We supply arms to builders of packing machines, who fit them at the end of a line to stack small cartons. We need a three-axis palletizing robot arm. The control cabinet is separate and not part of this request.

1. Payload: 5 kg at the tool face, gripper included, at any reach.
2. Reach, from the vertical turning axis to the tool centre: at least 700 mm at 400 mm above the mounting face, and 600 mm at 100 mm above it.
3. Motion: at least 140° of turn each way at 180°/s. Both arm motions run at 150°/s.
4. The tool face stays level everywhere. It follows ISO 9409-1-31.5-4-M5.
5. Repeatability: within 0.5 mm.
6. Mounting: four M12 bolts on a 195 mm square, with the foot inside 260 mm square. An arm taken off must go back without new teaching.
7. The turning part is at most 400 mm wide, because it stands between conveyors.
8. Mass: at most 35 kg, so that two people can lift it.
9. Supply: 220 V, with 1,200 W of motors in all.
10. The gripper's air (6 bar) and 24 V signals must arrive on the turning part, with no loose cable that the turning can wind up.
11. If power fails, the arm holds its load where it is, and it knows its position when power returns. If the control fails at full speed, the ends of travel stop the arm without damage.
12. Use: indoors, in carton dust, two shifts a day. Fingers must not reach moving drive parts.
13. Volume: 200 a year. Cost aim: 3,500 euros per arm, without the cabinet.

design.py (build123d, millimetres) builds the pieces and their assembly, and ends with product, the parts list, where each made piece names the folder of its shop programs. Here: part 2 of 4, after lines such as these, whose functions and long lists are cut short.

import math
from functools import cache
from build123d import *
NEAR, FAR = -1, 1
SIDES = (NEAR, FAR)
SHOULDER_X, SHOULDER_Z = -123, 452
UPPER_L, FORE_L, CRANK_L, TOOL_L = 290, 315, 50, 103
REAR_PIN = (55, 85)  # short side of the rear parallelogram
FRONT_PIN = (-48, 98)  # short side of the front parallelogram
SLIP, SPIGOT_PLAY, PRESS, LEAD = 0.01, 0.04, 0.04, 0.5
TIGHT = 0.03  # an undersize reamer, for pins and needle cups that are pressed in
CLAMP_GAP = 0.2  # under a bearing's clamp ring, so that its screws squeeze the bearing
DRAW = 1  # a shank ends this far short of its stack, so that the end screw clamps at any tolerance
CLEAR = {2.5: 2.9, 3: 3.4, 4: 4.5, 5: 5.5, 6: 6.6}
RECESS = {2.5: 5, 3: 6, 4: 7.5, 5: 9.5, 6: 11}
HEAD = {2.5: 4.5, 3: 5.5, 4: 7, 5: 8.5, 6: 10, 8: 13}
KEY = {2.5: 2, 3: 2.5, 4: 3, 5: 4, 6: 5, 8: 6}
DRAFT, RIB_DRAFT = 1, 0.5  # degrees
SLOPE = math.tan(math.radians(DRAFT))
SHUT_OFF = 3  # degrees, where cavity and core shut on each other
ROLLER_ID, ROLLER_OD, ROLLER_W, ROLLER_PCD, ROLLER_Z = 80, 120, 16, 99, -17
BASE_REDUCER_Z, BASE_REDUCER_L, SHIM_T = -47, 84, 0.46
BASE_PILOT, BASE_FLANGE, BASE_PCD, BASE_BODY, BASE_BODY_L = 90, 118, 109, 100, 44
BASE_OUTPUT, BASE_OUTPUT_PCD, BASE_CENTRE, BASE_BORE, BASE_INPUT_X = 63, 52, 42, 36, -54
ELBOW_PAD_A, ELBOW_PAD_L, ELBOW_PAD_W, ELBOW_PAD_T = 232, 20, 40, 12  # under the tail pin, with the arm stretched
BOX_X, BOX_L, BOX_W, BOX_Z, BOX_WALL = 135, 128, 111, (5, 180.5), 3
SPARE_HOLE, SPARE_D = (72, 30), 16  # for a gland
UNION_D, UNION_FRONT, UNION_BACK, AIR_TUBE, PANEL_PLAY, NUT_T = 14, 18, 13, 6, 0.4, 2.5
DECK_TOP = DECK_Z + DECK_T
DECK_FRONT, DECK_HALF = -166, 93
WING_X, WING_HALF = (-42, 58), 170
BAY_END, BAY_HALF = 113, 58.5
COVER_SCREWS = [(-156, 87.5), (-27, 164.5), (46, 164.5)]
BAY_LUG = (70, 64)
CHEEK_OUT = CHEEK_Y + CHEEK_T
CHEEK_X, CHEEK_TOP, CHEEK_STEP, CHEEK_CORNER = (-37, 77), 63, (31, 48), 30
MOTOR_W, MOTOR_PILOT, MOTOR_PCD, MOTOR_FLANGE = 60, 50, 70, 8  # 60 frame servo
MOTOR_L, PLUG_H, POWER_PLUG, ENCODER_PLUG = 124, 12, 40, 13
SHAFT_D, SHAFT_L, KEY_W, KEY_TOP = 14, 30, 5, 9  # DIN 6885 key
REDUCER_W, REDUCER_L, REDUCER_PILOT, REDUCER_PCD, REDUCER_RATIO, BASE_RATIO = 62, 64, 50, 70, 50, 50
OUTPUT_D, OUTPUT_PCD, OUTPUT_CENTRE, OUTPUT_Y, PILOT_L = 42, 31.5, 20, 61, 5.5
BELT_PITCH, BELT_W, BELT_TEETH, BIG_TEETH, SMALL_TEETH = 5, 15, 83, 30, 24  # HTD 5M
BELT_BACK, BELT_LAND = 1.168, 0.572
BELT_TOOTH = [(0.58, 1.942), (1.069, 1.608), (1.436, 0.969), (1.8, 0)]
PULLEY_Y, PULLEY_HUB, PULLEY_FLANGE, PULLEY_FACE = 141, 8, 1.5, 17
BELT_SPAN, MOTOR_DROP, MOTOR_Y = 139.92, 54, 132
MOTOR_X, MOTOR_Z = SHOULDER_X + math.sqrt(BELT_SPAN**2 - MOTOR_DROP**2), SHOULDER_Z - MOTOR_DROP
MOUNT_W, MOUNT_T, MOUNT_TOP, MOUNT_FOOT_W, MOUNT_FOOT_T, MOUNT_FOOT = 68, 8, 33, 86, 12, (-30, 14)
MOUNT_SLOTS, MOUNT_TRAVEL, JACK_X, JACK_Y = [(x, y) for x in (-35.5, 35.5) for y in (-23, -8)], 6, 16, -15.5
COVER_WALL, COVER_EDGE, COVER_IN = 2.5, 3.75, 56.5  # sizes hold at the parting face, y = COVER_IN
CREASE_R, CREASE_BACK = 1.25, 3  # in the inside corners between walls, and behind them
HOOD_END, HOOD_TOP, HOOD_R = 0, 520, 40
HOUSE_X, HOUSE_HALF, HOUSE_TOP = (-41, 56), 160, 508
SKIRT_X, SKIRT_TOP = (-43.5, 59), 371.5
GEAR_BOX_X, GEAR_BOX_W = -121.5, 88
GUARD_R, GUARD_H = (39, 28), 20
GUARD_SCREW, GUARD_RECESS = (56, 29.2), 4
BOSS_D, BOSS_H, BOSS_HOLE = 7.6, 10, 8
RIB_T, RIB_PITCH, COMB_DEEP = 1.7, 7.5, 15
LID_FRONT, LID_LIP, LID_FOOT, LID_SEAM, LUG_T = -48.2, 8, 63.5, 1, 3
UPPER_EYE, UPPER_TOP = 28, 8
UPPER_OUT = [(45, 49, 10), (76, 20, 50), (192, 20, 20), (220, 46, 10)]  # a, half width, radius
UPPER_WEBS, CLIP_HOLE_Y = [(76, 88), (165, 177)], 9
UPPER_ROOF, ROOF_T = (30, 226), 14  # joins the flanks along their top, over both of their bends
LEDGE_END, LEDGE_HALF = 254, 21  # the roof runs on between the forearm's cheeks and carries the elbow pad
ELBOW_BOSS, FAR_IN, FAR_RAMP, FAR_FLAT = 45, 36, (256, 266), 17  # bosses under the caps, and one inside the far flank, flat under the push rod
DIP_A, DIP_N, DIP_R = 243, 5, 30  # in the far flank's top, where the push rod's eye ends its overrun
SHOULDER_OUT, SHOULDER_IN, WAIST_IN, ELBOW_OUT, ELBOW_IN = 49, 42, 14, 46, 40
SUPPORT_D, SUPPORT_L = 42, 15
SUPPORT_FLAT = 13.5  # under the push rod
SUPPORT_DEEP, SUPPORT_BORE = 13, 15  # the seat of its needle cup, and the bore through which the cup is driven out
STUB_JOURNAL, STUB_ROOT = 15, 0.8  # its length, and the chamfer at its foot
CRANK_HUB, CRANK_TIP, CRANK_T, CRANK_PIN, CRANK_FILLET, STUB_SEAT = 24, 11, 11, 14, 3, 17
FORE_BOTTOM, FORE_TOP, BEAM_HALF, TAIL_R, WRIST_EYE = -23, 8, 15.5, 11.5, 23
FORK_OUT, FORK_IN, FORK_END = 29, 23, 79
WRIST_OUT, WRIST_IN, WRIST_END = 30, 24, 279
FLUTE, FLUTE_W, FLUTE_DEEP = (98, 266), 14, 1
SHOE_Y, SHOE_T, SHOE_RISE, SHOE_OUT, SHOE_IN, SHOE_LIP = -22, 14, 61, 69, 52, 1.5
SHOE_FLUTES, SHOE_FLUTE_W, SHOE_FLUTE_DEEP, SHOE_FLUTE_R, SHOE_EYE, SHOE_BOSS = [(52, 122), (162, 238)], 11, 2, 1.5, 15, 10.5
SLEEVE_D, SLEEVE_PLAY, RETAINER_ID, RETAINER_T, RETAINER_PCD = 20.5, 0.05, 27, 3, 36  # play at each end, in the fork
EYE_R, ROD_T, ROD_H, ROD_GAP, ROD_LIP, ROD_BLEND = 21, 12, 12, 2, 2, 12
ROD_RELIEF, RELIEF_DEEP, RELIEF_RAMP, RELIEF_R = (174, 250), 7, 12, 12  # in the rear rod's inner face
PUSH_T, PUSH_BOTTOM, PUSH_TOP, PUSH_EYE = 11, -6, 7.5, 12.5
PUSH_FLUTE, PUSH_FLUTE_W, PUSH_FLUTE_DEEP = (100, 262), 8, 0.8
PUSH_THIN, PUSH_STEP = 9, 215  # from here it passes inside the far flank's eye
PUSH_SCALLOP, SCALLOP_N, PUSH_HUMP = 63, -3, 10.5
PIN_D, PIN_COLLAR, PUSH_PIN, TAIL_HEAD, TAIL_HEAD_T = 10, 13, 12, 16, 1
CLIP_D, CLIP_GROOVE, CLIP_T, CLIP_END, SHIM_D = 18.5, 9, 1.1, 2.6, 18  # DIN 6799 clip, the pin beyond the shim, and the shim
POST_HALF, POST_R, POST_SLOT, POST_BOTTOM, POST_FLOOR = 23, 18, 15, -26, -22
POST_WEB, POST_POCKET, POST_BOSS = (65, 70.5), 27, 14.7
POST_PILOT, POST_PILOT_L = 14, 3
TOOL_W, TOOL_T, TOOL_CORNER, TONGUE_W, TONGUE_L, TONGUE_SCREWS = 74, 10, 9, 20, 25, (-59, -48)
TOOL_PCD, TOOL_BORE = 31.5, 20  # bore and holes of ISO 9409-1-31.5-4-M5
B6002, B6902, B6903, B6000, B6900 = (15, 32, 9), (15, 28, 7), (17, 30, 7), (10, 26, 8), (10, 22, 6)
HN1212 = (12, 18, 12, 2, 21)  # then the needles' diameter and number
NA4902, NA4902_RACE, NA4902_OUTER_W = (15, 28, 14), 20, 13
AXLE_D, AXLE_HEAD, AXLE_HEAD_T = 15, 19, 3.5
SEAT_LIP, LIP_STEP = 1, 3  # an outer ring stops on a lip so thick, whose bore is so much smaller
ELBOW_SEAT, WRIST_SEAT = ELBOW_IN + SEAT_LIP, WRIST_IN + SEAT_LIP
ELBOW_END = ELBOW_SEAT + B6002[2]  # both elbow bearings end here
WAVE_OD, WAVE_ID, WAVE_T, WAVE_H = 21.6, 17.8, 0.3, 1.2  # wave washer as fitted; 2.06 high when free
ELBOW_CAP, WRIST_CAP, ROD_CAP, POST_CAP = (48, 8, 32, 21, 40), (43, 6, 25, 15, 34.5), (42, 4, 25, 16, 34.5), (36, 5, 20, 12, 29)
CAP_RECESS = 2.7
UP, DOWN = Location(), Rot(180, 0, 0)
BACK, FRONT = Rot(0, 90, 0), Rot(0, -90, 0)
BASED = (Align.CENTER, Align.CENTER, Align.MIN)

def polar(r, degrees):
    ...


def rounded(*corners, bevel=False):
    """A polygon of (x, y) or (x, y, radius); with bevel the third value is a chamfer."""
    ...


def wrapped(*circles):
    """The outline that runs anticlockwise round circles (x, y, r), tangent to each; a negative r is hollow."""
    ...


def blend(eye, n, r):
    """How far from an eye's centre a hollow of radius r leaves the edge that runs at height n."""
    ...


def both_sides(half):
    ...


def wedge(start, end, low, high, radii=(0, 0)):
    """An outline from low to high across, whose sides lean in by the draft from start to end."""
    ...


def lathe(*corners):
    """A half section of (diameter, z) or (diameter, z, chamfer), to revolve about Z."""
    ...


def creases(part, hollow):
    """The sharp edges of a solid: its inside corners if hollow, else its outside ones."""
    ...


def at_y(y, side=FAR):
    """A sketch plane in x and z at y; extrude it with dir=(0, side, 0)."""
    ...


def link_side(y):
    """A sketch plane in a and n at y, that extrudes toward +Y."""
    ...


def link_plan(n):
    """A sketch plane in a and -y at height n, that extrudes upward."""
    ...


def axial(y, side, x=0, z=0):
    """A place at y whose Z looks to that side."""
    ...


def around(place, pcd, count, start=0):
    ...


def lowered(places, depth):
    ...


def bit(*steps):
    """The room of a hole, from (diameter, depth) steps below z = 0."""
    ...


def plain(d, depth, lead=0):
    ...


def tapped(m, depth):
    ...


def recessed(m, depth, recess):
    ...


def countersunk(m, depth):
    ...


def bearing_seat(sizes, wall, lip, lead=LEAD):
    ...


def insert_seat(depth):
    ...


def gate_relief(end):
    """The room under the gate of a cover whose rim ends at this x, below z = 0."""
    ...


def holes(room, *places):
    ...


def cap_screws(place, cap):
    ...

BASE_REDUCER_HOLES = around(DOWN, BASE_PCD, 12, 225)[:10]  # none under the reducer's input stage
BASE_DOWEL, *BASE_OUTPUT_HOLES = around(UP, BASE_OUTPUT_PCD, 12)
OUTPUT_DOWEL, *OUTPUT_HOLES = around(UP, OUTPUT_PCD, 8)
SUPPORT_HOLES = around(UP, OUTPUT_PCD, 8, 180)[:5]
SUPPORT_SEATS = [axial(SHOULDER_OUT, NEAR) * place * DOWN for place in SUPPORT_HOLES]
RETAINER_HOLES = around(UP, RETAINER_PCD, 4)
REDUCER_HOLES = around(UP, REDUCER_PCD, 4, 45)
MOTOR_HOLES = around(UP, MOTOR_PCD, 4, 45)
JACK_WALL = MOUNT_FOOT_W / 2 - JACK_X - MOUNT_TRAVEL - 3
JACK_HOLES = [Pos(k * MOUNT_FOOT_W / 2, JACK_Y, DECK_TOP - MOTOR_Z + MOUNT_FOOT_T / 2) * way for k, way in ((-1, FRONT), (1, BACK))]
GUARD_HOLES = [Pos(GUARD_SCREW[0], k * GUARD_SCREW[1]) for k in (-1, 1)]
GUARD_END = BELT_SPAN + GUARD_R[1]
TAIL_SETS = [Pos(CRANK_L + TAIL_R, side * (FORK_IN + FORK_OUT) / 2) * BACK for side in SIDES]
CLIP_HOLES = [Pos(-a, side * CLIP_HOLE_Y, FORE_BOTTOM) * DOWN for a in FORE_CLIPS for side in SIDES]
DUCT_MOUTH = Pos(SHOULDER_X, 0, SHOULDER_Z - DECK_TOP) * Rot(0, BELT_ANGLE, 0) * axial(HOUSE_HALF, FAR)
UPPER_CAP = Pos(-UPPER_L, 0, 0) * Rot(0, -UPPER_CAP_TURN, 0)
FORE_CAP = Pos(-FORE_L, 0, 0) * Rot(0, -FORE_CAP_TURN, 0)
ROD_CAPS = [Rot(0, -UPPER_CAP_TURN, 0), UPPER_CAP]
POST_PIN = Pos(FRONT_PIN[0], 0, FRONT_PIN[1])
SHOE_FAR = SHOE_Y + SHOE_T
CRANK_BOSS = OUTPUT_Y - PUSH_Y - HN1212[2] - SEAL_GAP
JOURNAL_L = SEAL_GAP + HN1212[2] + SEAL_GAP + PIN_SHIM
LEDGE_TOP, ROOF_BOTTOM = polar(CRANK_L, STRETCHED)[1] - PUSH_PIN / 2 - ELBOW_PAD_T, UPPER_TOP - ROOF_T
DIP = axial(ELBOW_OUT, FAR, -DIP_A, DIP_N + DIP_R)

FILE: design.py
def make_motor_mount():
    """The origin lies on the motor's axis, in its flange face; the shaft points to +Y. A jack screw in the rear slot pushes on a pin in the deck and pulls the belt tight."""
    bottom = DECK_TOP - MOTOR_Z
    with BuildPart() as mount:
        with BuildSketch(Plane.XY.offset(bottom)):
            with Locations((0, sum(MOUNT_FOOT) / 2)):
                Rectangle(MOUNT_FOOT_W, MOUNT_FOOT[1] - MOUNT_FOOT[0])
            with Locations(*MOUNT_SLOTS):
                SlotCenterToCenter(MOUNT_TRAVEL, CLEAR[5], mode=Mode.SUBTRACT)
            with Locations((-JACK_X, JACK_Y), (JACK_X, JACK_Y)):
                SlotCenterToCenter(2 * MOUNT_TRAVEL, 6.2, mode=Mode.SUBTRACT)
        extrude(amount=MOUNT_FOOT_T)
        with BuildSketch(Plane.XZ):
            half = [(MOUNT_FOOT_W / 2, bottom), (MOUNT_FOOT_W / 2, bottom + MOUNT_FOOT_T), (MOUNT_W / 2, bottom + MOUNT_FOOT_T, 6.5), (MOUNT_W / 2, MOUNT_TOP, 4)]
            add(rounded(*half, *((-x, *rest) for x, *rest in half[::-1])))
        extrude(amount=-MOUNT_T)
        holes(plain(MOTOR_PILOT, MOUNT_T, LEAD), axial(0, NEAR))
        holes(plain(5, MOUNT_T), *(axial(0, NEAR) * place for place in MOTOR_HOLES))
        holes(plain(4, JACK_WALL + 3), *JACK_HOLES)
    return mount.part


def guard_outline(wall=0):
    return wrapped((0, 0, GUARD_R[0] - wall), (BELT_SPAN, 0, GUARD_R[1] - wall))


def cover_block(sides, end, top, radii, wall, edge=0):
    """Stands on the deck and reaches from the parting face to end."""
    top -= DECK_TOP + wall
    with BuildPart() as block:
        extrude(wedge(COVER_IN, end - wall, sides[0] + wall, sides[1] - wall, [r - wall for r in radii]), top)
        split(bisect_by=Plane((0, COVER_IN, top), z_dir=(0, SLOPE, 1)), keep=Keep.BOTTOM)
        if edge:
            fillet([e for e in block.faces().sort_by(Axis.Z)[-1].edges() if e.center().Y > COVER_IN + 1], edge - wall)
    return block.part


def cover_hood(wall):
    top = HOOD_TOP - DECK_TOP - wall
    with BuildPart() as hood:
        with BuildSketch(link_side(COVER_IN)):
            add(rounded((-HOOD_END + wall, -10), (-DECK_FRONT - wall, -10), (-DECK_FRONT - wall, top, HOOD_R - wall), (-HOOD_END + wall, top)))
        extrude(amount=DECK_HALF - COVER_IN - wall, taper=DRAFT)
        fillet([e for e in hood.faces().sort_by(Axis.Y)[-1].edges() if e.center().Z > 1 and e.center().X < HOOD_END - 5], 5 - wall)
        split(bisect_by=Plane.XY)
    return hood.part


def cover_body(wall, mouth=0, crease=0):
    """The far cover's outside, or with a wall its room. The origin lies on the J1 axis, on the deck."""
    hood, deep = cover_hood(wall), HOUSE_HALF - COVER_IN  # over the cheek
    house = cover_block(HOUSE_X, HOUSE_HALF, HOUSE_TOP, (10, 5), wall, edge=4)  # over the motor
    skirt = cover_block(SKIRT_X, WING_HALF, SKIRT_TOP, (10, 4), wall)  # round its mount
    with BuildPart() as body:
        add(house)
        with BuildSketch(DUCT_MOUTH * Pos(0, 0, -deep)):  # duct for the belt
            add(guard_outline(wall - deep * SLOPE))
        extrude(amount=deep + mouth, taper=DRAFT)
        if crease:
            fillet(creases(body.part, hollow=True), crease)
        with BuildSketch(link_side(COVER_IN)), Locations((-GEAR_BOX_X, SHOULDER_Z - DECK_TOP)):  # round the reducer
            RectangleRounded(GEAR_BOX_W - 2 * wall, GEAR_BOX_W - 2 * wall, 12 - wall)
        extrude(amount=deep - wall, taper=DRAFT)
        add([hood, skirt])
        if crease:
            fillet(creases(body.part, hollow=True), crease)
    return body.part


def cover_room():
    """The walls' inside corners are rounded, and so are the backs of the creases round the hood's face."""
    blocks, ledge, face = cover_body(COVER_WALL, mouth=1), SKIRT_TOP - DECK_TOP, DECK_HALF - COVER_WALL
    with BuildPart() as room:
        add(blocks)
        fillet([e for e in creases(room.part, hollow=False) if e.center().Y > COVER_IN + 1 and e.center().Z > 1 and (e.center().Y < HOUSE_HALF or e.center().Z < ledge)], CREASE_R)
        fillet([e for e in creases(room.part, hollow=True) if abs(e.center().Y - face) < COVER_WALL and e.center().Z > ledge], CREASE_BACK)
    return room.part


@cache
def make_far_cover():
    outside, room = cover_body(0, crease=CREASE_R), cover_room()
    root, step, top = DECK_HALF - COVER_WALL + 0.5, SHOULDER_Z + CHEEK_STEP[1] - DECK_TOP, HOOD_TOP - DECK_TOP - COVER_WALL + 0.4
    with BuildPart() as cover:
        add(outside)
        with BuildSketch(at_y(COVER_IN)):  # a flange follows the middle cover's leaning edge
            back, foot = HOUSE_X[1] - COVER_WALL / 2, LID_FOOT - LID_SEAM
            add(rounded((back, 0), (foot, 0), (back, (foot - back) / math.tan(math.radians(SHUT_OFF)))))
        extrude(amount=RIB_T, dir=(0, FAR, 0), taper=DRAFT)
        add(room, mode=Mode.SUBTRACT)
        for k in range(-6, 5):  # a comb over the cheek's step and the middle cover keeps fingers from the belt
            low, deep = (step - 1, COMB_DEEP) if k < 0 else (HOUSE_TOP - DECK_TOP - 1 if k else step + 1, root - COVER_IN)
            with BuildSketch(at_y(root)), Locations((HOUSE_X[0] - 2 + k * RIB_PITCH, low)):
                Rectangle(RIB_T, top - low, align=(Align.CENTER, Align.MIN))
            extrude(amount=deep, taper=RIB_DRAFT)
        for x, y in COVER_SCREWS:
            with BuildSketch(Location((x, y)) * Rot(0, 0, 180)):
                add(wedge(-BOSS_D / 2, BOSS_D / 2, -BOSS_D / 2, BOSS_D / 2, (BOSS_D / 2 - 0.3,) * 2))
            extrude(amount=BOSS_H)
        holes(insert_seat(BOSS_HOLE), *(Pos(x, y) * DOWN for x, y in COVER_SCREWS))
        with BuildSketch(DUCT_MOUTH * DOWN), Locations(*GUARD_HOLES):
            Circle(BOSS_D / 2 + 0.2)
        extrude(amount=BOSS_H, taper=DRAFT)
        holes(insert_seat(BOSS_HOLE), *(DUCT_MOUTH * place for place in GUARD_HOLES))
        holes(gate_relief(GUARD_END), DUCT_MOUTH)
    return cover.part


def make_near_cover():
    far = make_far_cover()
    with BuildPart() as cover:
        add(far)
        mirror(about=Plane.XZ, mode=Mode.REPLACE)
    return cover.part


def guard_body(wall):
    with BuildPart() as body:
        extrude(guard_outline(wall), GUARD_H - wall, taper=DRAFT)
        fillet(body.faces().sort_by(Axis.Z)[-1].edges(), COVER_EDGE - wall)
    return body.part


def make_belt_cover():
    outside, room, root = guard_body(0), guard_body(COVER_WALL), GUARD_H - COVER_WALL + 0.5
    with BuildPart() as guard:
        add(outside)
        add(room, mode=Mode.SUBTRACT)
        with BuildSketch(Pos(0, 0, root) * DOWN), Locations(*GUARD_HOLES):
            Circle(BOSS_D / 2 + 0.4)
        extrude(amount=root, taper=DRAFT)
        holes(bit((RECESS[3] + 0.2, 0), (RECESS[3], GUARD_RECESS), (CLEAR[3], GUARD_RECESS), (CLEAR[3] + 0.4, GUARD_H)), *(Pos(0, 0, GUARD_H) * place for place in GUARD_HOLES))
    return guard.part


def lid_body(wall):
    with BuildPart() as body:
        with BuildSketch(), Locations(((LID_FRONT + BAY_END) / 2, 0)):
            RectangleRounded(BAY_END - LID_FRONT - 2 * wall, 2 * (BAY_HALF - wall), 7.5 - wall)
        extrude(amount=HOUSE_TOP - DECK_TOP - wall, taper=DRAFT)
        fillet(body.faces().sort_by(Axis.Z)[-1].edges(), COVER_EDGE - wall)
    return body.part


def lid_opening():
    """Where the motors lie, in x and z; the walls' front edges lean, so that the mould can shut on them."""
    top, front = HOUSE_TOP - DECK_TOP - LID_LIP, LID_FRONT - 15
    return rounded((front, 0), (LID_FOOT, 0), (LID_FOOT - top * math.tan(math.radians(SHUT_OFF)), top, 3), (front, top))


def make_middle_cover():
    """Roofs the motors between the side covers, with its front lip on the tie plate, and closes the cable bay behind them. The origin lies on the J1 axis, on the deck."""
    outside, room = lid_body(0), lid_body(COVER_WALL)
    with BuildPart() as cover:
        with BuildSketch(), Locations(*((BAY_LUG[0], side * (BAY_LUG[1] - 3)) for side in SIDES)):
            RectangleRounded(12, 16, 4)
        extrude(amount=LUG_T)
        add(outside)
        add(room, mode=Mode.SUBTRACT)
        with BuildSketch(Plane.XZ):
            add(lid_opening())
        extrude(amount=BAY_HALF, both=True, mode=Mode.SUBTRACT)
        holes(plain(CLEAR[3], LUG_T), *(Pos(BAY_LUG[0], side * BAY_LUG[1], LUG_T) for side in SIDES))
    return cover.part


# ---------------------------------------------------------------- links: the arms and rods lie along -X from their first pivot


def crank_outline():
    """A hub and an arm, whose straight flanks meet the stop pads."""
    r = 5
    neck = blend(CRANK_HUB, CRANK_TIP, r)
    return wrapped((0, 0, CRANK_HUB), (neck, -CRANK_TIP - r, -r), (CRANK_L, 0, CRANK_TIP), (neck, CRANK_TIP + r, -r))


def make_shoulder_hub():
    """Joins the near reducer to the upper arm; its arm meets the stops and carries the home flag."""
    thick = OUTPUT_Y - SHOULDER_OUT
    with BuildPart() as hub:
        extrude(crank_outline(), thick)
        top = Pos(0, 0, thick)
        holes(plain(OUTPUT_CENTRE, thick, LEAD), top)
        holes(plain(CLEAR[5], thick), *(top * place for place in OUTPUT_HOLES))
        holes(plain(5 - TIGHT, thick), top * OUTPUT_DOWEL)
        holes(plain(PIN_D - TIGHT, thick, 0.3), top * Pos(CRANK_L, 0))
    return hub.part


def make_shoulder_pilot():
    """Pressed into the shoulder hub, standing out at both faces. Its ends centre reducer and upper arm with a spigot's play, so that the dowel beside it goes in too."""
    thick, seat, spigot = OUTPUT_Y - SHOULDER_OUT, OUTPUT_CENTRE + PRESS, OUTPUT_CENTRE - SPIGOT_PLAY
    with BuildPart() as pilot:
        revolve(lathe((0, -PILOT_L), (spigot, -PILOT_L, LEAD), (spigot, 0), (seat, LEAD), (seat, thick - LEAD), (spigot, thick), (spigot, thick + PILOT_L, LEAD), (0, thick + PILOT_L)))
    return pilot.part


def make_crank():
    """Stands on the far reducer's flange. It is of steel, since the push rod pulls beside its plane; its tip is the home flag."""
    foot = CRANK_TIP + CRANK_FILLET
    with BuildPart() as crank:
        with BuildSketch(Pos(CRANK_L, 0) * Plane.XZ.location):  # the boss, and the fillet at its foot
            add(rounded((0, 0), (foot + 1, 0), (foot + 1, CRANK_T), (CRANK_TIP, CRANK_T, CRANK_FILLET), (CRANK_TIP, CRANK_BOSS), (0, CRANK_BOSS)))
        revolve(axis=Axis((CRANK_L, 0, 0), (0, 0, 1)))
        extrude(crank_outline(), CRANK_BOSS, mode=Mode.INTERSECT)
        extrude(crank_outline(), CRANK_T)
        top = Pos(0, 0, CRANK_T)
        holes(plain(STUB_SEAT, CRANK_T), top)
        holes(recessed(5, CRANK_T, 5.2), *(top * place for place in OUTPUT_HOLES))
        holes(plain(5 - TIGHT, CRANK_T), top * OUTPUT_DOWEL)
        holes(plain(CRANK_PIN, CRANK_BOSS, 0.3), Pos(CRANK_L, 0, CRANK_BOSS))
    return crank.part


def make_stub():
    """Centres the crank on its reducer and carries the far flank."""
    journal, end = HN1212[0] - SLIP, CRANK_T + STUB_JOURNAL
    with BuildPart() as stub:
        revolve(lathe((0, -4), (OUTPUT_CENTRE - 2 * SLIP, -4, LEAD), (OUTPUT_CENTRE - 2 * SLIP, 0), (STUB_SEAT + PRESS, 0), (STUB_SEAT + PRESS, CRANK_T, 0.3), (journal, CRANK_T, STUB_ROOT), (journal, end, 0.8), (0, end)))
    return stub.part


def make_support_hub():
    """Its steel spigot lines the far flank's bore, so that the needle cup lies in the flank's plane and stays square to the stub under load."""
    spigot, seat, end = OUTPUT_CENTRE - SPIGOT_PLAY, HN1212[1] - TIGHT, SHOULDER_IN - SHOULDER_OUT
    with BuildPart() as hub:
        revolve(lathe((seat, end, 0.3), (spigot, end, 0.3), (spigot, 0), (SUPPORT_D, 0, 0.3), (SUPPORT_D, SUPPORT_L, 1), (SUPPORT_BORE, SUPPORT_L, LEAD), (SUPPORT_BORE, end + SUPPORT_DEEP), (seat, end + SUPPORT_DEEP)))
        split(bisect_by=Plane((0, SUPPORT_FLAT, 0), z_dir=(0, 1, 0)), keep=Keep.BOTTOM)
        holes(plain(5, SUPPORT_L), *lowered(SUPPORT_HOLES, -SUPPORT_L))
    return hub.part

def make_upper_arm():
    r, ends = 14, (-UPPER_EYE - 1, UPPER_L + UPPER_EYE + 1)
    neck, flank = blend(UPPER_EYE, UPPER_TOP, r), SHOULDER_OUT - SHOULDER_IN
    shoulder_fork = [(ends[0], SHOULDER_IN), (42.5, SHOULDER_IN, 7), (68, WAIST_IN + 5, 15), (UPPER_WEBS[0][0], WAIST_IN + 1, 6.5)]
    elbow_fork = [(UPPER_WEBS[1][1], WAIST_IN, 6.5), (194.5, WAIST_IN, 26), (222.5, ELBOW_IN, 7), (LEDGE_END, ELBOW_IN)]
    ledge = [(UPPER_ROOF[1], ELBOW_IN, 6.5), (UPPER_ROOF[1], LEDGE_HALF, 6.5), (LEDGE_END, LEDGE_HALF, 1)]
    with BuildPart() as arm:
        with BuildSketch(link_side(0)):
            add(wrapped((0, 0, UPPER_EYE), (UPPER_L, 0, UPPER_EYE), (UPPER_L - neck, UPPER_TOP + r, -r), (neck, UPPER_TOP + r, -r)))
        extrude(amount=SHOULDER_OUT, both=True)
        with BuildSketch(link_plan(0)):  # a fork at each end
            add(both_sides([(ends[0], SHOULDER_OUT), *UPPER_OUT, (ends[1], ELBOW_OUT)]))
            add(both_sides([shoulder_fork[0], (UPPER_ROOF[0], SHOULDER_IN, 6.5)]), mode=Mode.SUBTRACT)
            add(rounded((ends[1], ELBOW_IN), *ledge, *((a, -y, corner) for a, y, corner in ledge[::-1]), (FAR_RAMP[0], -ELBOW_IN, 10), (FAR_RAMP[1], -FAR_IN, 10), (ends[1], -FAR_IN)), mode=Mode.SUBTRACT)
        extrude(amount=UPPER_EYE + 1, both=True, mode=Mode.INTERSECT)
        with BuildSketch(link_plan(ROOF_BOTTOM)):  # pockets under the roof leave two cranked flanks and their webs
            for pocket in (shoulder_fork, [(UPPER_WEBS[0][1], WAIST_IN, 6.5), (UPPER_WEBS[1][0], WAIST_IN, 6.5)], elbow_fork):
                add(both_sides(pocket))
        extrude(amount=-UPPER_EYE, mode=Mode.SUBTRACT)
        for a, n, half in ((ELBOW_PAD_A, LEDGE_TOP, LEDGE_HALF + 1), (FAR_RAMP[0], FAR_FLAT, ELBOW_IN)):  # seat of the elbow pad, and flat of the inner boss
            with Locations((-a, 0, n)):
                Box(ends[1] - a, 2 * half, UPPER_EYE, align=(Align.MAX, Align.CENTER, Align.MIN), mode=Mode.SUBTRACT)
        holes(plain(2 * DIP_R, ELBOW_OUT - FAR_IN), DIP)
        for side, bearing, inside in ((NEAR, B6002, ELBOW_IN), (FAR, NA4902, FAR_IN)):
            elbow = UPPER_CAP * axial(side * SHOULDER_OUT, side)
            with BuildSketch(elbow):
                Circle(ELBOW_BOSS / 2)
            extrude(amount=ELBOW_OUT - SHOULDER_OUT)
            holes(bearing_seat(bearing, SHOULDER_OUT - inside, SEAT_LIP), elbow)
            holes(tapped(2.5, 6.5), *cap_screws(elbow, ELBOW_CAP))
            holes(tapped(3, 6), *(Pos(-sum(web) / 2, side * CLIP_HOLE_Y, -UPPER_EYE) * DOWN for web in UPPER_WEBS))  # for the clips of a tool's hose
        near, far = (axial(side * SHOULDER_OUT, side) for side in SIDES)
        holes(plain(OUTPUT_CENTRE, flank, LEAD), near)
        holes(plain(5, flank), near * OUTPUT_DOWEL)
        holes(plain(OUTPUT_CENTRE, flank), far)
        holes(plain(CLEAR[5], flank), far * OUTPUT_DOWEL, *(face * place for face in (near, far) for place in OUTPUT_HOLES))
        holes(countersunk(5, flank), *SUPPORT_SEATS)
    return arm.part


def make_forearm():
    ends = (-CRANK_L - TAIL_R - 1, FORE_L + WRIST_EYE + 1)
    with BuildPart() as arm:
        with BuildSketch(link_side(0)):
            add(wrapped((-CRANK_L, 0, TAIL_R), (0, FORE_BOTTOM + 25, 25), (FORE_L, 0, WRIST_EYE), (256, FORE_TOP + 70, -70), (96, FORE_TOP + 110, -110), (6, -23, 50)))
        extrude(amount=WRIST_OUT, both=True)
        with BuildSketch(link_plan(0)):  # a beam with a fork at each end
            add(both_sides([(ends[0], FORK_OUT), (70, FORK_OUT, 25), (91, BEAM_HALF, 20), (261, BEAM_HALF, 20), (278, WRIST_OUT, 8), (ends[1], WRIST_OUT)]))
            add(both_sides([(ends[0], FORK_IN), (FORK_END, FORK_IN, 15)]), mode=Mode.SUBTRACT)
            add(both_sides([(WRIST_END, WRIST_IN, 7), (ends[1], WRIST_IN)]), mode=Mode.SUBTRACT)
        extrude(amount=30, both=True, mode=Mode.INTERSECT)
        with BuildSketch(link_plan(FORE_TOP - FLUTE_DEEP)), Locations((sum(FLUTE) / 2, 0)):
            SlotOverall(FLUTE[1] - FLUTE[0], FLUTE_W)
        extrude(amount=5, mode=Mode.SUBTRACT)
        for side in SIDES:
            holes(plain(AXLE_D, FORK_OUT - FORK_IN, 0.3), axial(side * FORK_OUT, side))
            holes(plain(PUSH_PIN, FORK_OUT - FORK_IN, 0.3), axial(side * FORK_OUT, side, CRANK_L))
            wrist = FORE_CAP * axial(side * WRIST_OUT, side)
            holes(bearing_seat(B6902, WRIST_OUT - WRIST_IN, SEAT_LIP, 0.3), wrist)
            holes(plain(2.5, WRIST_OUT - WRIST_IN), *cap_screws(wrist, WRIST_CAP))
        holes(plain(3, TAIL_R), *TAIL_SETS)  # for the set screws of the tail pin
        holes(tapped(3, 6), *CLIP_HOLES)  # for the clips of a tool's hose
    return arm.part


def make_horseshoe():
    """The origin lies on the elbow axis; the opening clears the tail pin."""
    centre, middle = Pos(0, SHOE_RISE), (SHOE_OUT + SHOE_IN) / 2
    with BuildPart() as shoe:
        with BuildSketch(at_y(SHOE_FAR)) as outline:
            with Locations(centre):
                Circle(SHOE_OUT)
                Circle(SHOE_IN, mode=Mode.SUBTRACT)
            add(rounded((0, -20), (2 * SHOE_OUT, -20), (2 * SHOE_OUT, REAR_PIN[1]), (0, REAR_PIN[1])), mode=Mode.SUBTRACT)
            Circle(EYE_R)
            with Locations(REAR_PIN):
                Circle(SHOE_EYE)
            with Locations(FRONT_PIN):
                Circle(SHOE_BOSS)
            edges = outline.edges()
            fillet([v for v in outline.vertices() if len({round(e.radius) for e in edges if e.distance_to(v) < 1e-4}) > 1], 3.5)
        extrude(amount=SHOE_T)
        with BuildSketch(at_y(SHOE_Y)), Locations(centre):
            for start, end in SHOE_FLUTES:
                SlotArc(Edge.make_circle(middle, start_angle=start, end_angle=end), SHOE_FLUTE_W)
        extrude(amount=-SHOE_FLUTE_DEEP, mode=Mode.SUBTRACT)
        fillet(shoe.edges().filter_by_position(Axis.Y, SHOE_Y + SHOE_FLUTE_DEEP - 0.1, SHOE_Y + SHOE_FLUTE_DEEP + 0.1), SHOE_FLUTE_R)
        far = axial(SHOE_FAR, FAR)
        holes(bearing_seat(B6903, SHOE_T, SHOE_LIP), far)
        holes(tapped(2.5, 6), *(far * place for place in RETAINER_HOLES))
        holes(plain(PIN_D, SHOE_T), *(Pos(x, 0, z) * far for x, z in (FRONT_PIN, REAR_PIN)))
    return shoe.part


def rod_outline(length, eyes):
    necks = blend(eyes[0], ROD_H / 2, ROD_BLEND), length - blend(eyes[1], ROD_H / 2, ROD_BLEND)
    edge, r = ROD_H / 2 + ROD_BLEND, -ROD_BLEND
    return wrapped((0, 0, eyes[0]), (necks[0], -edge, r), (necks[1], -edge, r), (length, 0, eyes[1]), (necks[1], edge, r), (necks[0], edge, r))


def rod_eye(place):
    """Seat and lip for a 6000 bearing, and the holes of its cap."""
    holes(bearing_seat(B6000, ROD_T, ROD_LIP), place)
    holes(tapped(2.5, 6), *cap_screws(place, ROD_CAP))


def make_rear_rod():
    """The forearm's tail swings through the relief near its upper end."""
    (start, end), face, floor = ROD_RELIEF, -ROD_T / 2, RELIEF_DEEP - ROD_T / 2
    with BuildPart() as rod:
        with BuildSketch(link_side(0)):
            add(rod_outline(UPPER_L, (EYE_R, EYE_R)))
        extrude(amount=ROD_T / 2, both=True)
        with BuildSketch(link_plan(0)):  # it is carried on at both ends, so that the tail passes in every pose
            add(rounded((0, -ROD_T), (0, face), (start - RELIEF_RAMP, face, RELIEF_R), (start, floor, RELIEF_R), (end, floor, RELIEF_R), (end + RELIEF_RAMP, face, RELIEF_R), (UPPER_L, face), (UPPER_L, -ROD_T)))
        extrude(amount=ROD_H, both=True, mode=Mode.SUBTRACT)
        with BuildSketch(link_side(-ROD_T / 2)), Locations((116, 0)):
            SlotOverall(172, 7)
        extrude(amount=0.8, mode=Mode.SUBTRACT)
        for place in ROD_CAPS:
            rod_eye(place * axial(-ROD_T / 2, NEAR))
    return rod.part


def make_front_rod():
    with BuildPart() as rod:
        with BuildSketch(link_side(0)):
            add(rod_outline(FORE_L, (EYE_R, POST_R)))
        extrude(amount=ROD_T / 2, both=True)
        holes(plain(POST_PILOT, ROD_T, 0.3), axial(ROD_T / 2, FAR, -FORE_L))
        rod_eye(axial(ROD_T / 2, FAR))
    return rod.part


def make_push_rod():
    """The scallop clears the support hub when the arm is stretched, and the rod is deeper above it"""
    r, bend, sweep = ROD_BLEND, 20, 60
    neck = lambda n: blend(PUSH_EYE, abs(n), r)
    under = [(neck(SCALLOP_N), SCALLOP_N - r, -r), (PUSH_SCALLOP, SCALLOP_N - bend, -bend), (PUSH_SCALLOP + bend, PUSH_BOTTOM + bend, bend), (UPPER_L - neck(PUSH_BOTTOM), PUSH_BOTTOM - r, -r)]
    over = [(UPPER_L - neck(PUSH_TOP), PUSH_TOP + r, -r), (PUSH_SCALLOP + sweep / 2, PUSH_TOP + sweep, -sweep), (PUSH_SCALLOP, PUSH_HUMP - sweep, sweep)]
    with BuildPart() as rod:
        with BuildSketch(link_side(0)):
            add(wrapped((0, 0, PUSH_EYE), *under, (UPPER_L, 0, PUSH_EYE), *over))
        extrude(amount=PUSH_T)
        with Locations((-PUSH_STEP, PUSH_THIN, 0)):
            Box(UPPER_L, PUSH_T, 4 * PUSH_EYE, align=(Align.MAX, Align.MIN, Align.CENTER), mode=Mode.SUBTRACT)
        with BuildSketch(link_side(0)), Locations((0, 0), (UPPER_L, 0)):
            Circle(PUSH_EYE)
        extrude(amount=HN1212[2])
        with BuildSketch(link_side(0)), Locations((sum(PUSH_FLUTE) / 2, (PUSH_TOP + PUSH_BOTTOM) / 2)):
            SlotOverall(PUSH_FLUTE[1] - PUSH_FLUTE[0], PUSH_FLUTE_W)
        extrude(amount=PUSH_FLUTE_DEEP, mode=Mode.SUBTRACT)
        holes(plain(HN1212[1] - TIGHT, HN1212[2], 0.3), *(axial(HN1212[2], FAR, -a) for a in (0, UPPER_L)))
    return rod.part


def make_wrist_bracket():
    """The origin lies on the wrist axis."""
    front, back, rim = FRONT_PIN[0] - POST_R, FRONT_PIN[0] + POST_R, 4
    with BuildPart() as bracket:
        with BuildSketch(Plane.XZ):
            add(wrapped((front, POST_BOTTOM, 0), (0, POST_BOTTOM + 22, 22), (back + 14, 32, -14), (*FRONT_PIN, POST_R)))
        extrude(amount=POST_HALF, both=True)
        for side in SIDES:
            with BuildSketch(at_y(POST_HALF, side)) as panel:  # its top follows the cap
                add(rounded((front + rim, POST_FLOOR, 3.5), (-10.5, POST_FLOOR, 3.5), (-10.5, 14, 3.5), (back - rim, 14, 18), (back - rim, FRONT_PIN[1]), (front + rim, FRONT_PIN[1])))
                with Locations(FRONT_PIN):
                    Circle(POST_R + 1, mode=Mode.SUBTRACT)
                fillet(panel.vertices().group_by(Axis.Y)[-1], 3.5)
            extrude(amount=2, dir=(0, -side, 0), mode=Mode.SUBTRACT)
        with BuildSketch(Plane.YZ.offset(front)), Locations((0, (POST_FLOOR + POST_WEB[0]) / 2)):
            RectangleRounded(2 * POST_SLOT, POST_WEB[0] - POST_FLOOR, 5)
        extrude(amount=POST_POCKET, mode=Mode.SUBTRACT)
        with BuildSketch(Plane.YZ.offset(front)), Locations((0, POST_WEB[1] + 30)):
            RectangleRounded(2 * POST_SLOT, 60, 6.5)  # corner radius
        extrude(amount=2 * POST_R, mode=Mode.SUBTRACT)
        holes(plain(AXLE_D, 2 * POST_HALF, 0.3), axial(POST_HALF, FAR))
        for side in SIDES:
            eye = POST_PIN * axial(side * POST_HALF, side)
            holes(plain(B6900[1], POST_HALF - POST_SLOT, 0.3), eye)
            holes(plain(2.5, POST_HALF - POST_SLOT), *cap_screws(eye, POST_CAP))
        holes(countersunk(4, POST_FLOOR - POST_BOTTOM), *(Pos(x, 0, POST_BOTTOM) * DOWN for x in TONGUE_SCREWS))
    return bracket.part


def make_tool_plate():
    """The origin is the tool point, on the underside."""
    half, top = TOOL_W / 2, Pos(0, 0, TOOL_T)
    with BuildPart() as plate:
        with BuildSketch():
            add(rounded(*((x * half, y * half, TOOL_CORNER) for x, y in ((-1, -1), (1, -1), (1, 1), (-1, 1))), bevel=True))
            with Locations((half, 0)):
                RectangleRounded(2 * TONGUE_L, TONGUE_W - 0.1, 2)
            with Locations(*((half, side * (TONGUE_W / 2 + 3.45)) for side in SIDES)):
                Circle(3.5, mode=Mode.SUBTRACT)
        extrude(amount=TOOL_T)
        holes(plain(TOOL_BORE, TOOL_T, LEAD), top)
        holes(plain(5, TOOL_T), *around(top, TOOL_PCD, 4, 45), top * Pos(-TOOL_PCD / 2, 0))
        holes(plain(4, TOOL_T), *(top * Pos(TOOL_L + x, 0) for x in TONGUE_SCREWS))
        holes(tapped(4, 8), *(Pos(-half, side * 10, TOOL_T / 2) * FRONT for side in SIDES))
    return plate.part


# ---------------------------------------------------------------- shafts, pins, spacers and caps


def headed_shaft(d, length, head, head_t, screw, depth):
    """The head bears on z = 0; an end screw clamps the stack along it."""
    with BuildPart() as shaft:
        revolve(lathe((0, -head_t), (head, -head_t, LEAD), (head, 0), (d - SLIP, 0), (d - SLIP, length - DRAW, LEAD), (0, length - DRAW)))
        holes(tapped(screw, depth), Pos(0, 0, length - DRAW))
    return shaft.part


def make_elbow_shaft():
    return headed_shaft(AXLE_D, 2 * ELBOW_END, AXLE_HEAD, AXLE_HEAD_T, 5, 13.5)


def make_wrist_shaft():
    return headed_shaft(AXLE_D, 2 * (WRIST_SEAT + B6902[2]), AXLE_HEAD, AXLE_HEAD_T, 5, 13.5)


def make_post_pin():
    return headed_shaft(PIN_D, 2 * (POST_BOSS + B6900[2]), PIN_COLLAR, 2.5, 4, 8.5)


def make_rod_pin():
    """The collar bears on z = 0."""
    collar = ROD_GAP + ROD_LIP
    end = collar + B6000[2] - DRAW
    with BuildPart() as pin:
        revolve(lathe((0, -SHOE_T), (PIN_D + PRESS, -SHOE_T, LEAD), (PIN_D + PRESS, 0), (PIN_COLLAR, 0), (PIN_COLLAR, collar), (PIN_D - SLIP, collar), (PIN_D - SLIP, end, LEAD), (0, end)))
        holes(tapped(4, 8.5), Pos(0, 0, end))
    return pin.part


def needle_journal(start):
    """The corners of a pin's end, for an HN1212 with its seals, shim and clip, that begin at start."""
    d, groove = PUSH_PIN - SLIP, start + JOURNAL_L
    return [(d, groove), (CLIP_GROOVE, groove), (CLIP_GROOVE, groove + CLIP_T + 0.05), (d, groove + CLIP_T + 0.05), (d, groove + CLIP_END, LEAD), (0, groove + CLIP_END)]


def make_tail_pin():
    """Slides out of the fork, so that the push rod's bearings can be greased or changed."""
    with BuildPart() as pin:
        revolve(lathe((0, -TAIL_HEAD_T), (TAIL_HEAD, -TAIL_HEAD_T, 0.3), (TAIL_HEAD, 0), (PUSH_PIN - SLIP, 0), *needle_journal(2 * FORK_OUT)))
        holes(plain(3, 4), Pos(0, 0, -TAIL_HEAD_T) * DOWN)
    return pin.part


def make_crank_pin():
    """Pressed in flush with the crank's boss."""
    with BuildPart() as pin:
        revolve(lathe((0, -CRANK_BOSS), (CRANK_PIN + PRESS, -CRANK_BOSS, LEAD), (CRANK_PIN + PRESS, 0), (PUSH_PIN - SLIP, 0, 0.4), *needle_journal(0)))
    return pin.part


def spacer(length, bore=AXLE_D + 0.1, outside=AXLE_HEAD):
    """It is threaded on before or after its bearing."""
    with BuildPart() as sleeve:
        revolve(lathe((bore, 0, 0.3), (outside, 0, 0.3), (outside, length, 0.3), (bore, length, 0.3)))
    return sleeve.part


def make_elbow_spacer():
    return spacer(ELBOW_SEAT - FORK_OUT)


def make_far_elbow_spacer():
    return spacer(ELBOW_END - NA4902[2] - FORK_OUT)


def make_wrist_spacer():
    return spacer(WRIST_SEAT - POST_HALF)


def make_short_spacer():
    return spacer(FORK_IN - SLEEVE_PLAY + SHOE_Y + SHOE_LIP, B6903[0] + 0.05, SLEEVE_D)


def make_long_spacer():
    """Its journal carries the horseshoe's bearings and the short spacer, so that all go into the fork as one; the shoulder lies on z = 0."""
    bore, journal, shoulder = AXLE_D + 0.1, B6903[0] - SLIP, SHOE_Y + SHOE_LIP + 2 * B6903[2]
    tip, end = 0.4 - FORK_IN - shoulder, FORK_IN - SLEEVE_PLAY - shoulder
    with BuildPart() as sleeve:
        revolve(lathe((bore, tip, 0.3), (journal, tip, 0.3), (journal, 0), (SLEEVE_D, 0), (SLEEVE_D, end, 1), (bore, end, 0.3)))
    return sleeve.part


def make_post_spacer():
    """Fills the wrist post's fork on each side of the front rod, in whose eye its pilot sits."""
    wide, length, pilot = POST_SLOT - 1 - ROD_T / 2, POST_BOSS - ROD_T / 2, POST_PILOT - SPIGOT_PLAY
    with BuildPart() as disc:
        revolve(lathe((PIN_D + 0.1, -POST_PILOT_L), (pilot, -POST_PILOT_L, 0.3), (pilot, 0), (2 * POST_R, 0, 0.3), (2 * POST_R, wide, 0.3), (PIN_COLLAR, wide), (PIN_COLLAR, length, 0.3), (PIN_D + 0.1, length)))
    return disc.part


def clamp_washer(d, m):
    """Closes the stack on a shaft's end."""
    with BuildPart() as washer:
        revolve(lathe((0, 0), (d, 0, 0.3), (d, AXLE_HEAD_T, LEAD), (0, AXLE_HEAD_T)))
        holes(countersunk(m, AXLE_HEAD_T), Pos(0, 0, AXLE_HEAD_T))
    return washer.part


def make_end_washer():
    return clamp_washer(AXLE_HEAD, 5)


def make_pin_washer():
    return clamp_washer(PIN_COLLAR, 4)


def pivot_cap(sizes, inside):
    """Its rim lies on z = 0; inside runs from the axis over the bearing's seat to the rim."""
    d, thick, ring, button, _ = sizes
    with BuildPart() as cap:
        revolve(lathe(*inside, (d, 0), (d, thick, 0.6), (ring, thick), (ring, thick + 1, 0.3), (button, thick + 1), (button, thick + 2, 0.3), (0, thick + 2)))
        holes(recessed(2.5, thick, CAP_RECESS), *cap_screws(Pos(0, 0, thick), sizes))
    return cap.part


def make_elbow_cap():
    """Its skirt is centred on the flank's boss, and its shoulder clamps the outer ring of either bearing."""
    seat, boss, bore, skirt = ELBOW_END - ELBOW_OUT - CLAMP_GAP, SHOULDER_OUT - ELBOW_OUT, NA4902[1] - LIP_STEP, ELBOW_BOSS + 0.05
    return pivot_cap(ELBOW_CAP, [(0, seat + AXLE_HEAD_T + 0.4), (AXLE_HEAD + 1, seat + AXLE_HEAD_T + 0.4), (AXLE_HEAD + 1, seat + 1), (bore, seat + 1), (bore, seat),
                                 (B6002[1] + 1, seat), (B6002[1] + 1, boss), (skirt, boss), (skirt, 0, 0.3)])


def make_wrist_cap():
    seat, bore = WRIST_SEAT + B6902[2] - WRIST_OUT - CLAMP_GAP, B6902[1] - LIP_STEP
    return pivot_cap(WRIST_CAP, [(0, seat + AXLE_HEAD_T + 0.4), (AXLE_HEAD + 1, seat + AXLE_HEAD_T + 0.4), (AXLE_HEAD + 1, seat + 1), (bore, seat + 1), (bore, seat), (B6902[1] + 0.05, seat), (B6902[1] + 0.05, 0)])


def make_rod_cap():
    seat, spigot = ROD_LIP + B6000[2] - ROD_T - CLAMP_GAP, B6000[1] - SPIGOT_PLAY
    return pivot_cap(ROD_CAP, [(0, 2), (20, 2), (20, seat), (spigot, seat, 0.3), (spigot, 0)])


def make_post_cap():
    seat, spigot = POST_BOSS + B6900[2] + WAVE_H - POST_HALF, B6900[1] - SPIGOT_PLAY
    return pivot_cap(POST_CAP, [(0, 2), (17, 2), (17, seat), (spigot, seat, 0.3), (spigot, 0)])


def make_retainer():
    """Clamps the horseshoe's bearings against their lip."""
    seat = 2 * B6903[2] + SHOE_LIP - SHOE_T - CLAMP_GAP
    with BuildPart() as retainer:
        revolve(lathe((RETAINER_ID, seat), (B6903[1] + 0.05, seat), (B6903[1] + 0.05, 0, 0.3), (2 * EYE_R, 0), (2 * EYE_R, RETAINER_T, 0.6), (RETAINER_ID, RETAINER_T)))
        holes(plain(CLEAR[2.5], RETAINER_T), *lowered(RETAINER_HOLES, -RETAINER_T))
    return retainer.part


# ---------------------------------------------------------------- bought parts


@cache
def screw(kind, m, length):
    """ISO 4762 "cap", ISO 7380 "button", ISO 10642 "sunk" or ISO 4026 "set"."""
    head = {
        "cap": [(m, 0), (HEAD[m], 0), (HEAD[m], m, m / 10), (0, m)],
        "button": [(m, 0), (1.9 * m, 0), (1.9 * m, 0.1 * m), (1.5 * m, 0.38 * m), (0.85 * m, 0.55 * m), (0, 0.55 * m)],
        "sunk": [(m, -0.62 * m), (2.24 * m, 0), (0, 0)],
        "set": [(m, 0), (0, 0)],
    }[kind]
    with BuildPart() as part:
        revolve(lathe((0, -length), (m, -length, m / 10), *head))
        with BuildSketch(Plane.XY.offset(head[-1][1])):
            RegularPolygon({"cap": KEY[m], "set": m / 2}.get(kind, 0.62 * m) / 2, 6, major_radius=False)
        extrude(amount=-0.45 * m, mode=Mode.SUBTRACT)
    return part.part


@cache
def sleeve(bore, outside, length, lead=0):
    with BuildPart() as part:
        revolve(lathe((bore, 0), (outside, 0, lead), (outside, length, lead), (bore, length)))
    return part.part


def dowel(d, length):
    return sleeve(0, d, length, min(d / 10, 1))


def inner_ring(sizes):
    return sleeve(sizes[0], sizes[0] + 0.32 * (sizes[1] - sizes[0]), sizes[2])


def outer_ring(sizes):
    return sleeve(sizes[0] + 0.32 * (sizes[1] - sizes[0]) + 0.6, sizes[1], sizes[2], 0.3)


@cache
def needle_cup(sizes):
    bore, outside, width, needle, _ = sizes
    wall = (outside - bore) / 2 - needle
    with BuildPart() as cup:
        Cylinder(outside / 2, width)
        fillet(cup.edges().filter_by(GeomType.CIRCLE), 0.8 * wall)
        Cylinder(outside / 2 - wall, width - 2 * wall, mode=Mode.SUBTRACT)
        Cylinder(bore / 2 + 0.2 * needle, width, mode=Mode.SUBTRACT)
    return Pos(0, 0, width / 2) * cup.part


@cache
def needle_cage(sizes):
    bore, outside, width, needle, count = sizes
    middle, room = (bore + needle) / 2, width - outside + bore + 2 * needle
    with BuildPart() as cage:
        Cylinder(middle + 0.25 * needle, room - 0.2)
        Cylinder(middle - 0.2 * needle, room, mode=Mode.SUBTRACT)
        with PolarLocations(middle, count):
            Cylinder(needle / 2 - 0.01, room - 0.4 * needle - 0.6)
    return Pos(0, 0, width / 2) * cage.part


@cache
def hexagon(bore, flats, length):
    with BuildPart() as part:
        with BuildSketch():
            RegularPolygon(flats / 2, 6, major_radius=False)
            Circle(bore / 2, mode=Mode.SUBTRACT)
        extrude(amount=length)
    return part.part


def make_turret_flag():
    """ISO 4017 M8 x 16: the home sensor looks at the solid top of its head."""
    with BuildPart() as bolt:
        with BuildSketch():
            RegularPolygon(13 / 2, 6, major_radius=False)
        extrude(amount=5.3)
        revolve(lathe((0, 0), (15.1, 0), (15.1, 4.5), (12.4, 5.3), (0, 5.3)), mode=Mode.INTERSECT)
        revolve(lathe((0, -16), (8, -16, 0.6), (8, 0), (0, 0)))
    return bolt.part


def make_clip():
    mouth = 0.43 * CLIP_GROOVE
    with BuildPart() as clip:
        with BuildSketch():
            Circle(CLIP_D / 2)
            Circle(CLIP_GROOVE / 2, mode=Mode.SUBTRACT)
            add(rounded((0, -mouth), (CLIP_D, -mouth), (CLIP_D, mouth), (0, mouth)), mode=Mode.SUBTRACT)
        extrude(amount=CLIP_T)
    return clip.part


@cache
def o_ring(sizes):
    with BuildPart() as ring:
        Torus(sum(sizes) / 2, sizes[1] / 2)
    return ring.part


def make_wave_washer():
    wave = (WAVE_H - WAVE_T) / 2
    rims = [Edge.make_spline([(*polar(d / 2, a), wave + polar(wave, 3 * a)[0]) for a in range(0, 360, 10)], periodic=True) for d in (WAVE_ID, WAVE_OD)]
    with BuildPart() as washer:
        extrude(Face.make_surface_from_curves(*rims), WAVE_T, dir=(0, 0, 1))
    return washer.part


def make_grease_nipple():
    """DIN 71412 B; the hexagon seats on z = 0, and the head leans to +X."""
    head = Solid.revolve(lathe((0, 0), (6, 0), (6, 5), (4.9, 6.4), (4.9, 7.8), (6.5, 8.8), (6.5, 9.9), (3.2, 12.5), (0, 12.5)), 360, Axis.Z)
    with BuildPart() as nipple:
        with BuildSketch():
            RegularPolygon(4.5, 6, major_radius=False, rotation=30)
        extrude(amount=8)
        revolve(lathe((2.5, -5.5), (6, -5.5, 0.6), (6, 0), (2.5, 0)))
        with Locations(Pos(0, 0, 4.5) * Rot(0, 45, 0)):
            add(head)
    return nipple.part


def roller_ring(outside):
    p, h, c = ROLLER_PCD, 4.3, ROLLER_W / 2
    with BuildPart() as ring:
        if outside:
            revolve(lathe((p + 0.5, 0), (ROLLER_OD, 0, 0.8), (ROLLER_OD, ROLLER_W, 0.8), (p + 0.5, ROLLER_W), (p + 0.5, c + h), (p + 0.5 + 2 * h, c), (p + 0.5, c - h)))
        else:
            revolve(lathe((ROLLER_ID, 0, 0.8), (p - 0.5, 0), (p - 0.5, c - h), (p, c - h), (p + 2 * h, c), (p, c + h), (p - 0.5, c + h), (p - 0.5, ROLLER_W), (ROLLER_ID, ROLLER_W, 0.8)))
    return ring.part


def make_servo_case():
    """The flange face lies on z = 0, the shaft points to +Z and the plugs to +X."""
    with BuildPart() as case:
        with BuildSketch():
            RectangleRounded(MOTOR_W, MOTOR_W, 4)
        extrude(amount=-MOTOR_L)
        with BuildSketch(Plane.XY.offset(-MOTOR_FLANGE)), PolarLocations(MOTOR_PCD / 2 + 5, 4, 45):
            SlotCenterToCenter(10, 10)
        extrude(amount=-MOTOR_L, mode=Mode.SUBTRACT)
        Cylinder((MOTOR_PILOT - 2 * SLIP) / 2, 3, align=BASED)
        with Locations(*(Pos(MOTOR_W / 2, 0, z) * BACK for z in (-POWER_PLUG, ENCODER_PLUG - MOTOR_L))):
            Cylinder(7.5, PLUG_H, align=BASED)
        holes(plain(CLEAR[5], MOTOR_FLANGE), *MOTOR_HOLES)
        holes(bit((SHAFT_D + 0.1, 0), (SHAFT_D + 0.1, 14), (30.4, 14), (30.4, 66)), Pos(0, 0, 3))
    return case.part


def make_servo_rotor():
    key = Plane.YZ * wrapped((0, 10, KEY_W / 2 - SLIP), (0, SHAFT_L - 4, KEY_W / 2 - SLIP))
    with BuildPart() as rotor:
        revolve(lathe((0, -62.8), (30, -62.8), (30, -11.2), (SHAFT_D - SLIP, -11.2), (SHAFT_D - SLIP, SHAFT_L, LEAD), (0, SHAFT_L)))
        extrude(key, KEY_TOP)
    return rotor.part


def make_reducer_housing():
    """The mounting face lies on z = 0; the output looks to -Z."""
    with BuildPart() as housing:
        Cylinder(REDUCER_W / 2 - 1, REDUCER_L, align=BASED)
        for z in (0, REDUCER_L - 16):
            with BuildSketch(Plane.XY.offset(z)):
                RectangleRounded(REDUCER_W, REDUCER_W, 4)
            extrude(amount=16)
        revolve(lathe((0, 0), (0, -8), (REDUCER_PILOT - 2 * SLIP, -8, LEAD), (REDUCER_PILOT - 2 * SLIP, 0)))
        holes(bit((SHAFT_D + 0.1, 0), (SHAFT_D + 0.1, 20), (24.2, 20), (24.2, 40), (OUTPUT_D + 4.2, 40), (OUTPUT_D + 4.2, 58), (OUTPUT_D + 0.1, 58), (OUTPUT_D + 0.1, REDUCER_L + 8)), Pos(0, 0, REDUCER_L))
        holes(plain(5, 12), *(DOWN * place for place in REDUCER_HOLES))
        holes(plain(7, 2), *(Pos(0, 0, REDUCER_L) * place for place in REDUCER_HOLES))
    return housing.part


def make_reducer_output():
    face = Pos(0, 0, OUTPUT_Y - CHEEK_OUT) * DOWN
    with BuildPart() as output:
        revolve(lathe((0, OUTPUT_Y - CHEEK_OUT), (OUTPUT_D, OUTPUT_Y - CHEEK_OUT, LEAD), (OUTPUT_D, 6.1), (OUTPUT_D + 4, 6.1), (OUTPUT_D + 4, 23.9), (0, 23.9)))
        holes(plain(OUTPUT_CENTRE, 6, 0.3), face)
        holes(plain(5, 13), *(face * place for place in OUTPUT_HOLES))
        holes(plain(5, 6), face * OUTPUT_DOWEL)
    return output.part


def make_reducer_input():
    end = REDUCER_L + 27
    key = Plane.YZ * wrapped((0, REDUCER_L + 5, KEY_W / 2 - SLIP), (0, end - 4, KEY_W / 2 - SLIP))
    with BuildPart() as shaft:
        revolve(lathe((0, 24.1), (24, 24.1), (24, 43.9), (SHAFT_D - SLIP, 43.9), (SHAFT_D - SLIP, end, LEAD), (0, end)))
        extrude(key, KEY_TOP)
    return shaft.part


def make_base_reducer_housing():
    """The mounting face lies on z = 0; the output looks up, and the motor hangs below the input stage, beside the bore."""
    end = Pos(BASE_INPUT_X, 0, -BASE_REDUCER_L) * DOWN
    with BuildPart() as housing:
        revolve(lathe((0, -BASE_BODY_L), (BASE_BODY, -BASE_BODY_L, 2), (BASE_BODY, -8), (BASE_FLANGE, -8), (BASE_FLANGE, 0), (BASE_PILOT - 2 * SLIP, 0), (BASE_PILOT - 2 * SLIP, 10, LEAD), (0, 10)))
        with BuildSketch(), Locations((BASE_INPUT_X, 0)):
            RectangleRounded(REDUCER_W, REDUCER_W, 4)
        extrude(amount=-BASE_REDUCER_L)
        holes(bit((BASE_OUTPUT + 0.1, 0), (BASE_OUTPUT + 0.1, 22), (89.2, 22), (89.2, 42), (BASE_CENTRE + 0.1, 42), (BASE_CENTRE + 0.1, BASE_BODY_L + 10)), Pos(0, 0, 10))
        holes(bit((MOTOR_PILOT, 0), (MOTOR_PILOT, 4), (26, 4), (26, 36), (32.2, 36), (32.2, 48), (19, 48), (19, 72)), end)
        holes(plain(5, 12), *(end * place for place in MOTOR_HOLES))
        holes(plain(CLEAR[5], 8), *lowered(BASE_REDUCER_HOLES, -8))
    return housing.part


def make_base_reducer_output():
    face = Pos(0, 0, ROLLER_Z - BASE_REDUCER_Z)
    with BuildPart() as output:
        revolve(lathe((BASE_BORE, -BASE_BODY_L, 1.5), (BASE_CENTRE, -BASE_BODY_L), (BASE_CENTRE, -31.9), (89, -31.9), (89, -12.1), (BASE_OUTPUT, -12.1), (BASE_OUTPUT, face.position.Z, LEAD), (BASE_BORE, face.position.Z)))
        holes(plain(BASE_CENTRE, 4.5, 0.3), face)
        holes(plain(5, 12), *(face * place for place in BASE_OUTPUT_HOLES))
        holes(plain(5, 8), face * BASE_DOWEL)
    return output.part


def make_base_reducer_input():
    """The origin lies in the motor's flange face."""
    with BuildPart() as hub:
        revolve(lathe((SHAFT_D, 5), (25.6, 5), (25.6, 36.1), (32, 36.1), (32, 47.9), (18, 47.9), (18, 71.9), (0, 71.9), (0, SHAFT_L + 1), (SHAFT_D, SHAFT_L + 1)))
        Box(KEY_TOP + 0.3, KEY_W, SHAFT_L + 1, align=(Align.MIN, Align.CENTER, Align.MIN), mode=Mode.SUBTRACT)
    return hub.part


def pitch_radius(teeth):
    return teeth * BELT_PITCH / math.tau

def pulley(teeth, flange, hub, flanges):
    """The hub's end lies on z = 0; the keyway and a groove look to +X."""
    r, length = pitch_radius(teeth) - BELT_LAND, PULLEY_HUB + flanges * PULLEY_FLANGE + PULLEY_FACE
    groove = rounded((0.3, 1.63), (-2.16, 1.52, 1.45), (-2.16, -1.52, 1.45), (0.3, -1.63))
    with BuildPart() as wheel:
        with BuildSketch(Plane.XY.offset(PULLEY_HUB + PULLEY_FLANGE)):
            Circle(r)
            with PolarLocations(r, teeth):
                add(groove, mode=Mode.SUBTRACT)
        extrude(amount=PULLEY_FACE)
        with Locations(*((0, 0, PULLEY_HUB + k * (PULLEY_FLANGE + PULLEY_FACE)) for k in range(flanges))):
            Cylinder(flange / 2, PULLEY_FLANGE, align=BASED)
        Cylinder(hub / 2, PULLEY_HUB, align=BASED)
        holes(plain(SHAFT_D, length, LEAD), DOWN)
        Box(KEY_TOP + 0.3, KEY_W, length, align=(Align.MIN, Align.CENTER, Align.MIN), mode=Mode.SUBTRACT)
        holes(plain(5, hub / 2), Pos(hub / 2, 0, PULLEY_HUB / 2) * BACK)
    return wheel.part


BELT_LEAN = math.asin((pitch_radius(BIG_TEETH) - pitch_radius(SMALL_TEETH)) / BELT_SPAN)
BELT_RUN = BELT_SPAN * math.cos(BELT_LEAN)


def belt_point(s, h):
    """The point s along the belt, clockwise from the top of the big pulley, and h outside the pitch line."""
    r1, r2, a = pitch_radius(BIG_TEETH), pitch_radius(SMALL_TEETH), BELT_LEAN
    if s < BELT_RUN:
        return (r1 + h) * math.sin(a) + s * math.cos(a), (r1 + h) * math.cos(a) - s * math.sin(a)
    if (s := s - BELT_RUN) < r2 * (math.pi - 2 * a):
        return BELT_SPAN + (r2 + h) * math.sin(a + s / r2), (r2 + h) * math.cos(a + s / r2)
    if (s := s - r2 * (math.pi - 2 * a)) < BELT_RUN:
        return BELT_SPAN + (r2 + h) * math.sin(a) - s * math.cos(a), -(r2 + h) * math.cos(a) - s * math.sin(a)
    return (r1 + h) * math.sin(a - (s - BELT_RUN) / r1), -(r1 + h) * math.cos(a - (s - BELT_RUN) / r1)


def make_belt():
    tooth = [(-u, depth) for u, depth in BELT_TOOTH[::-1]] + BELT_TOOTH
    teeth = [belt_point((k + 0.5) * BELT_PITCH + u, -BELT_LAND - depth) for k in range(BELT_TEETH) for u, depth in tooth]
    back = wrapped((0, 0, pitch_radius(BIG_TEETH) + BELT_BACK), (BELT_SPAN, 0, pitch_radius(SMALL_TEETH) + BELT_BACK))
    with BuildPart() as belt:
        extrude(Face(back.outer_wire(), [Wire.make_polygon(teeth)]), BELT_W, dir=(0, 0, 1))
    return belt.part


@cache
def socket(d, flange, front, pins):
    """A round panel socket; the panel's back lies on z = 0."""
    with BuildPart() as shell:
        revolve(lathe((0, -8.5), (d, -8.5), (d, -2.5), (flange, -2.5), (flange, 0), (d, 0), (d, front, 0.4), (d - 3, front), (d - 3, 1), (0, 1)))
        with BuildSketch(Plane.XY.offset(-13)), PolarLocations(0.27 * d, pins - 1):
            Circle(0.6)
        extrude(amount=11 + front)
        with Locations((0, 0, -13)):
            Cylinder(0.6, 11 + front, align=BASED)
        with Locations((0, d / 2 - 1.5, 1)):  # slot for the plug's key
            Box(2.2, 1.2, front, align=BASED, mode=Mode.SUBTRACT)
    return shell.part


def make_air_union():
    """A push-in union through a panel, whose back lies on z = 0; its collets are not drawn"""
    with BuildPart() as union:
        revolve(lathe((AIR_TUBE, -UNION_BACK), (12, -UNION_BACK, 0.4), (12, 0), (UNION_D, 0), (UNION_D, UNION_FRONT, 0.4), (AIR_TUBE, UNION_FRONT), (AIR_TUBE, 4), (4, 4), (4, 1), (AIR_TUBE, 1)))
        with BuildSketch():
            RegularPolygon(8.5, 6, major_radius=False)
            Circle(AIR_TUBE / 2, mode=Mode.SUBTRACT)
        extrude(amount=-4)
    return union.part


def make_blind_grommet():
    """The panel's front lies on z = 0."""
    rim, back = SPARE_D + 3, -BOX_WALL
    with BuildPart() as grommet:
        revolve(lathe((0, 0), (0, 1), (rim, 1, 0.5), (rim, 0), (SPARE_D, 0), (SPARE_D, back), (rim - 1, back), (SPARE_D - 1, back - 2), (SPARE_D - 4, back - 2), (SPARE_D - 4, 0)))
    return grommet.part
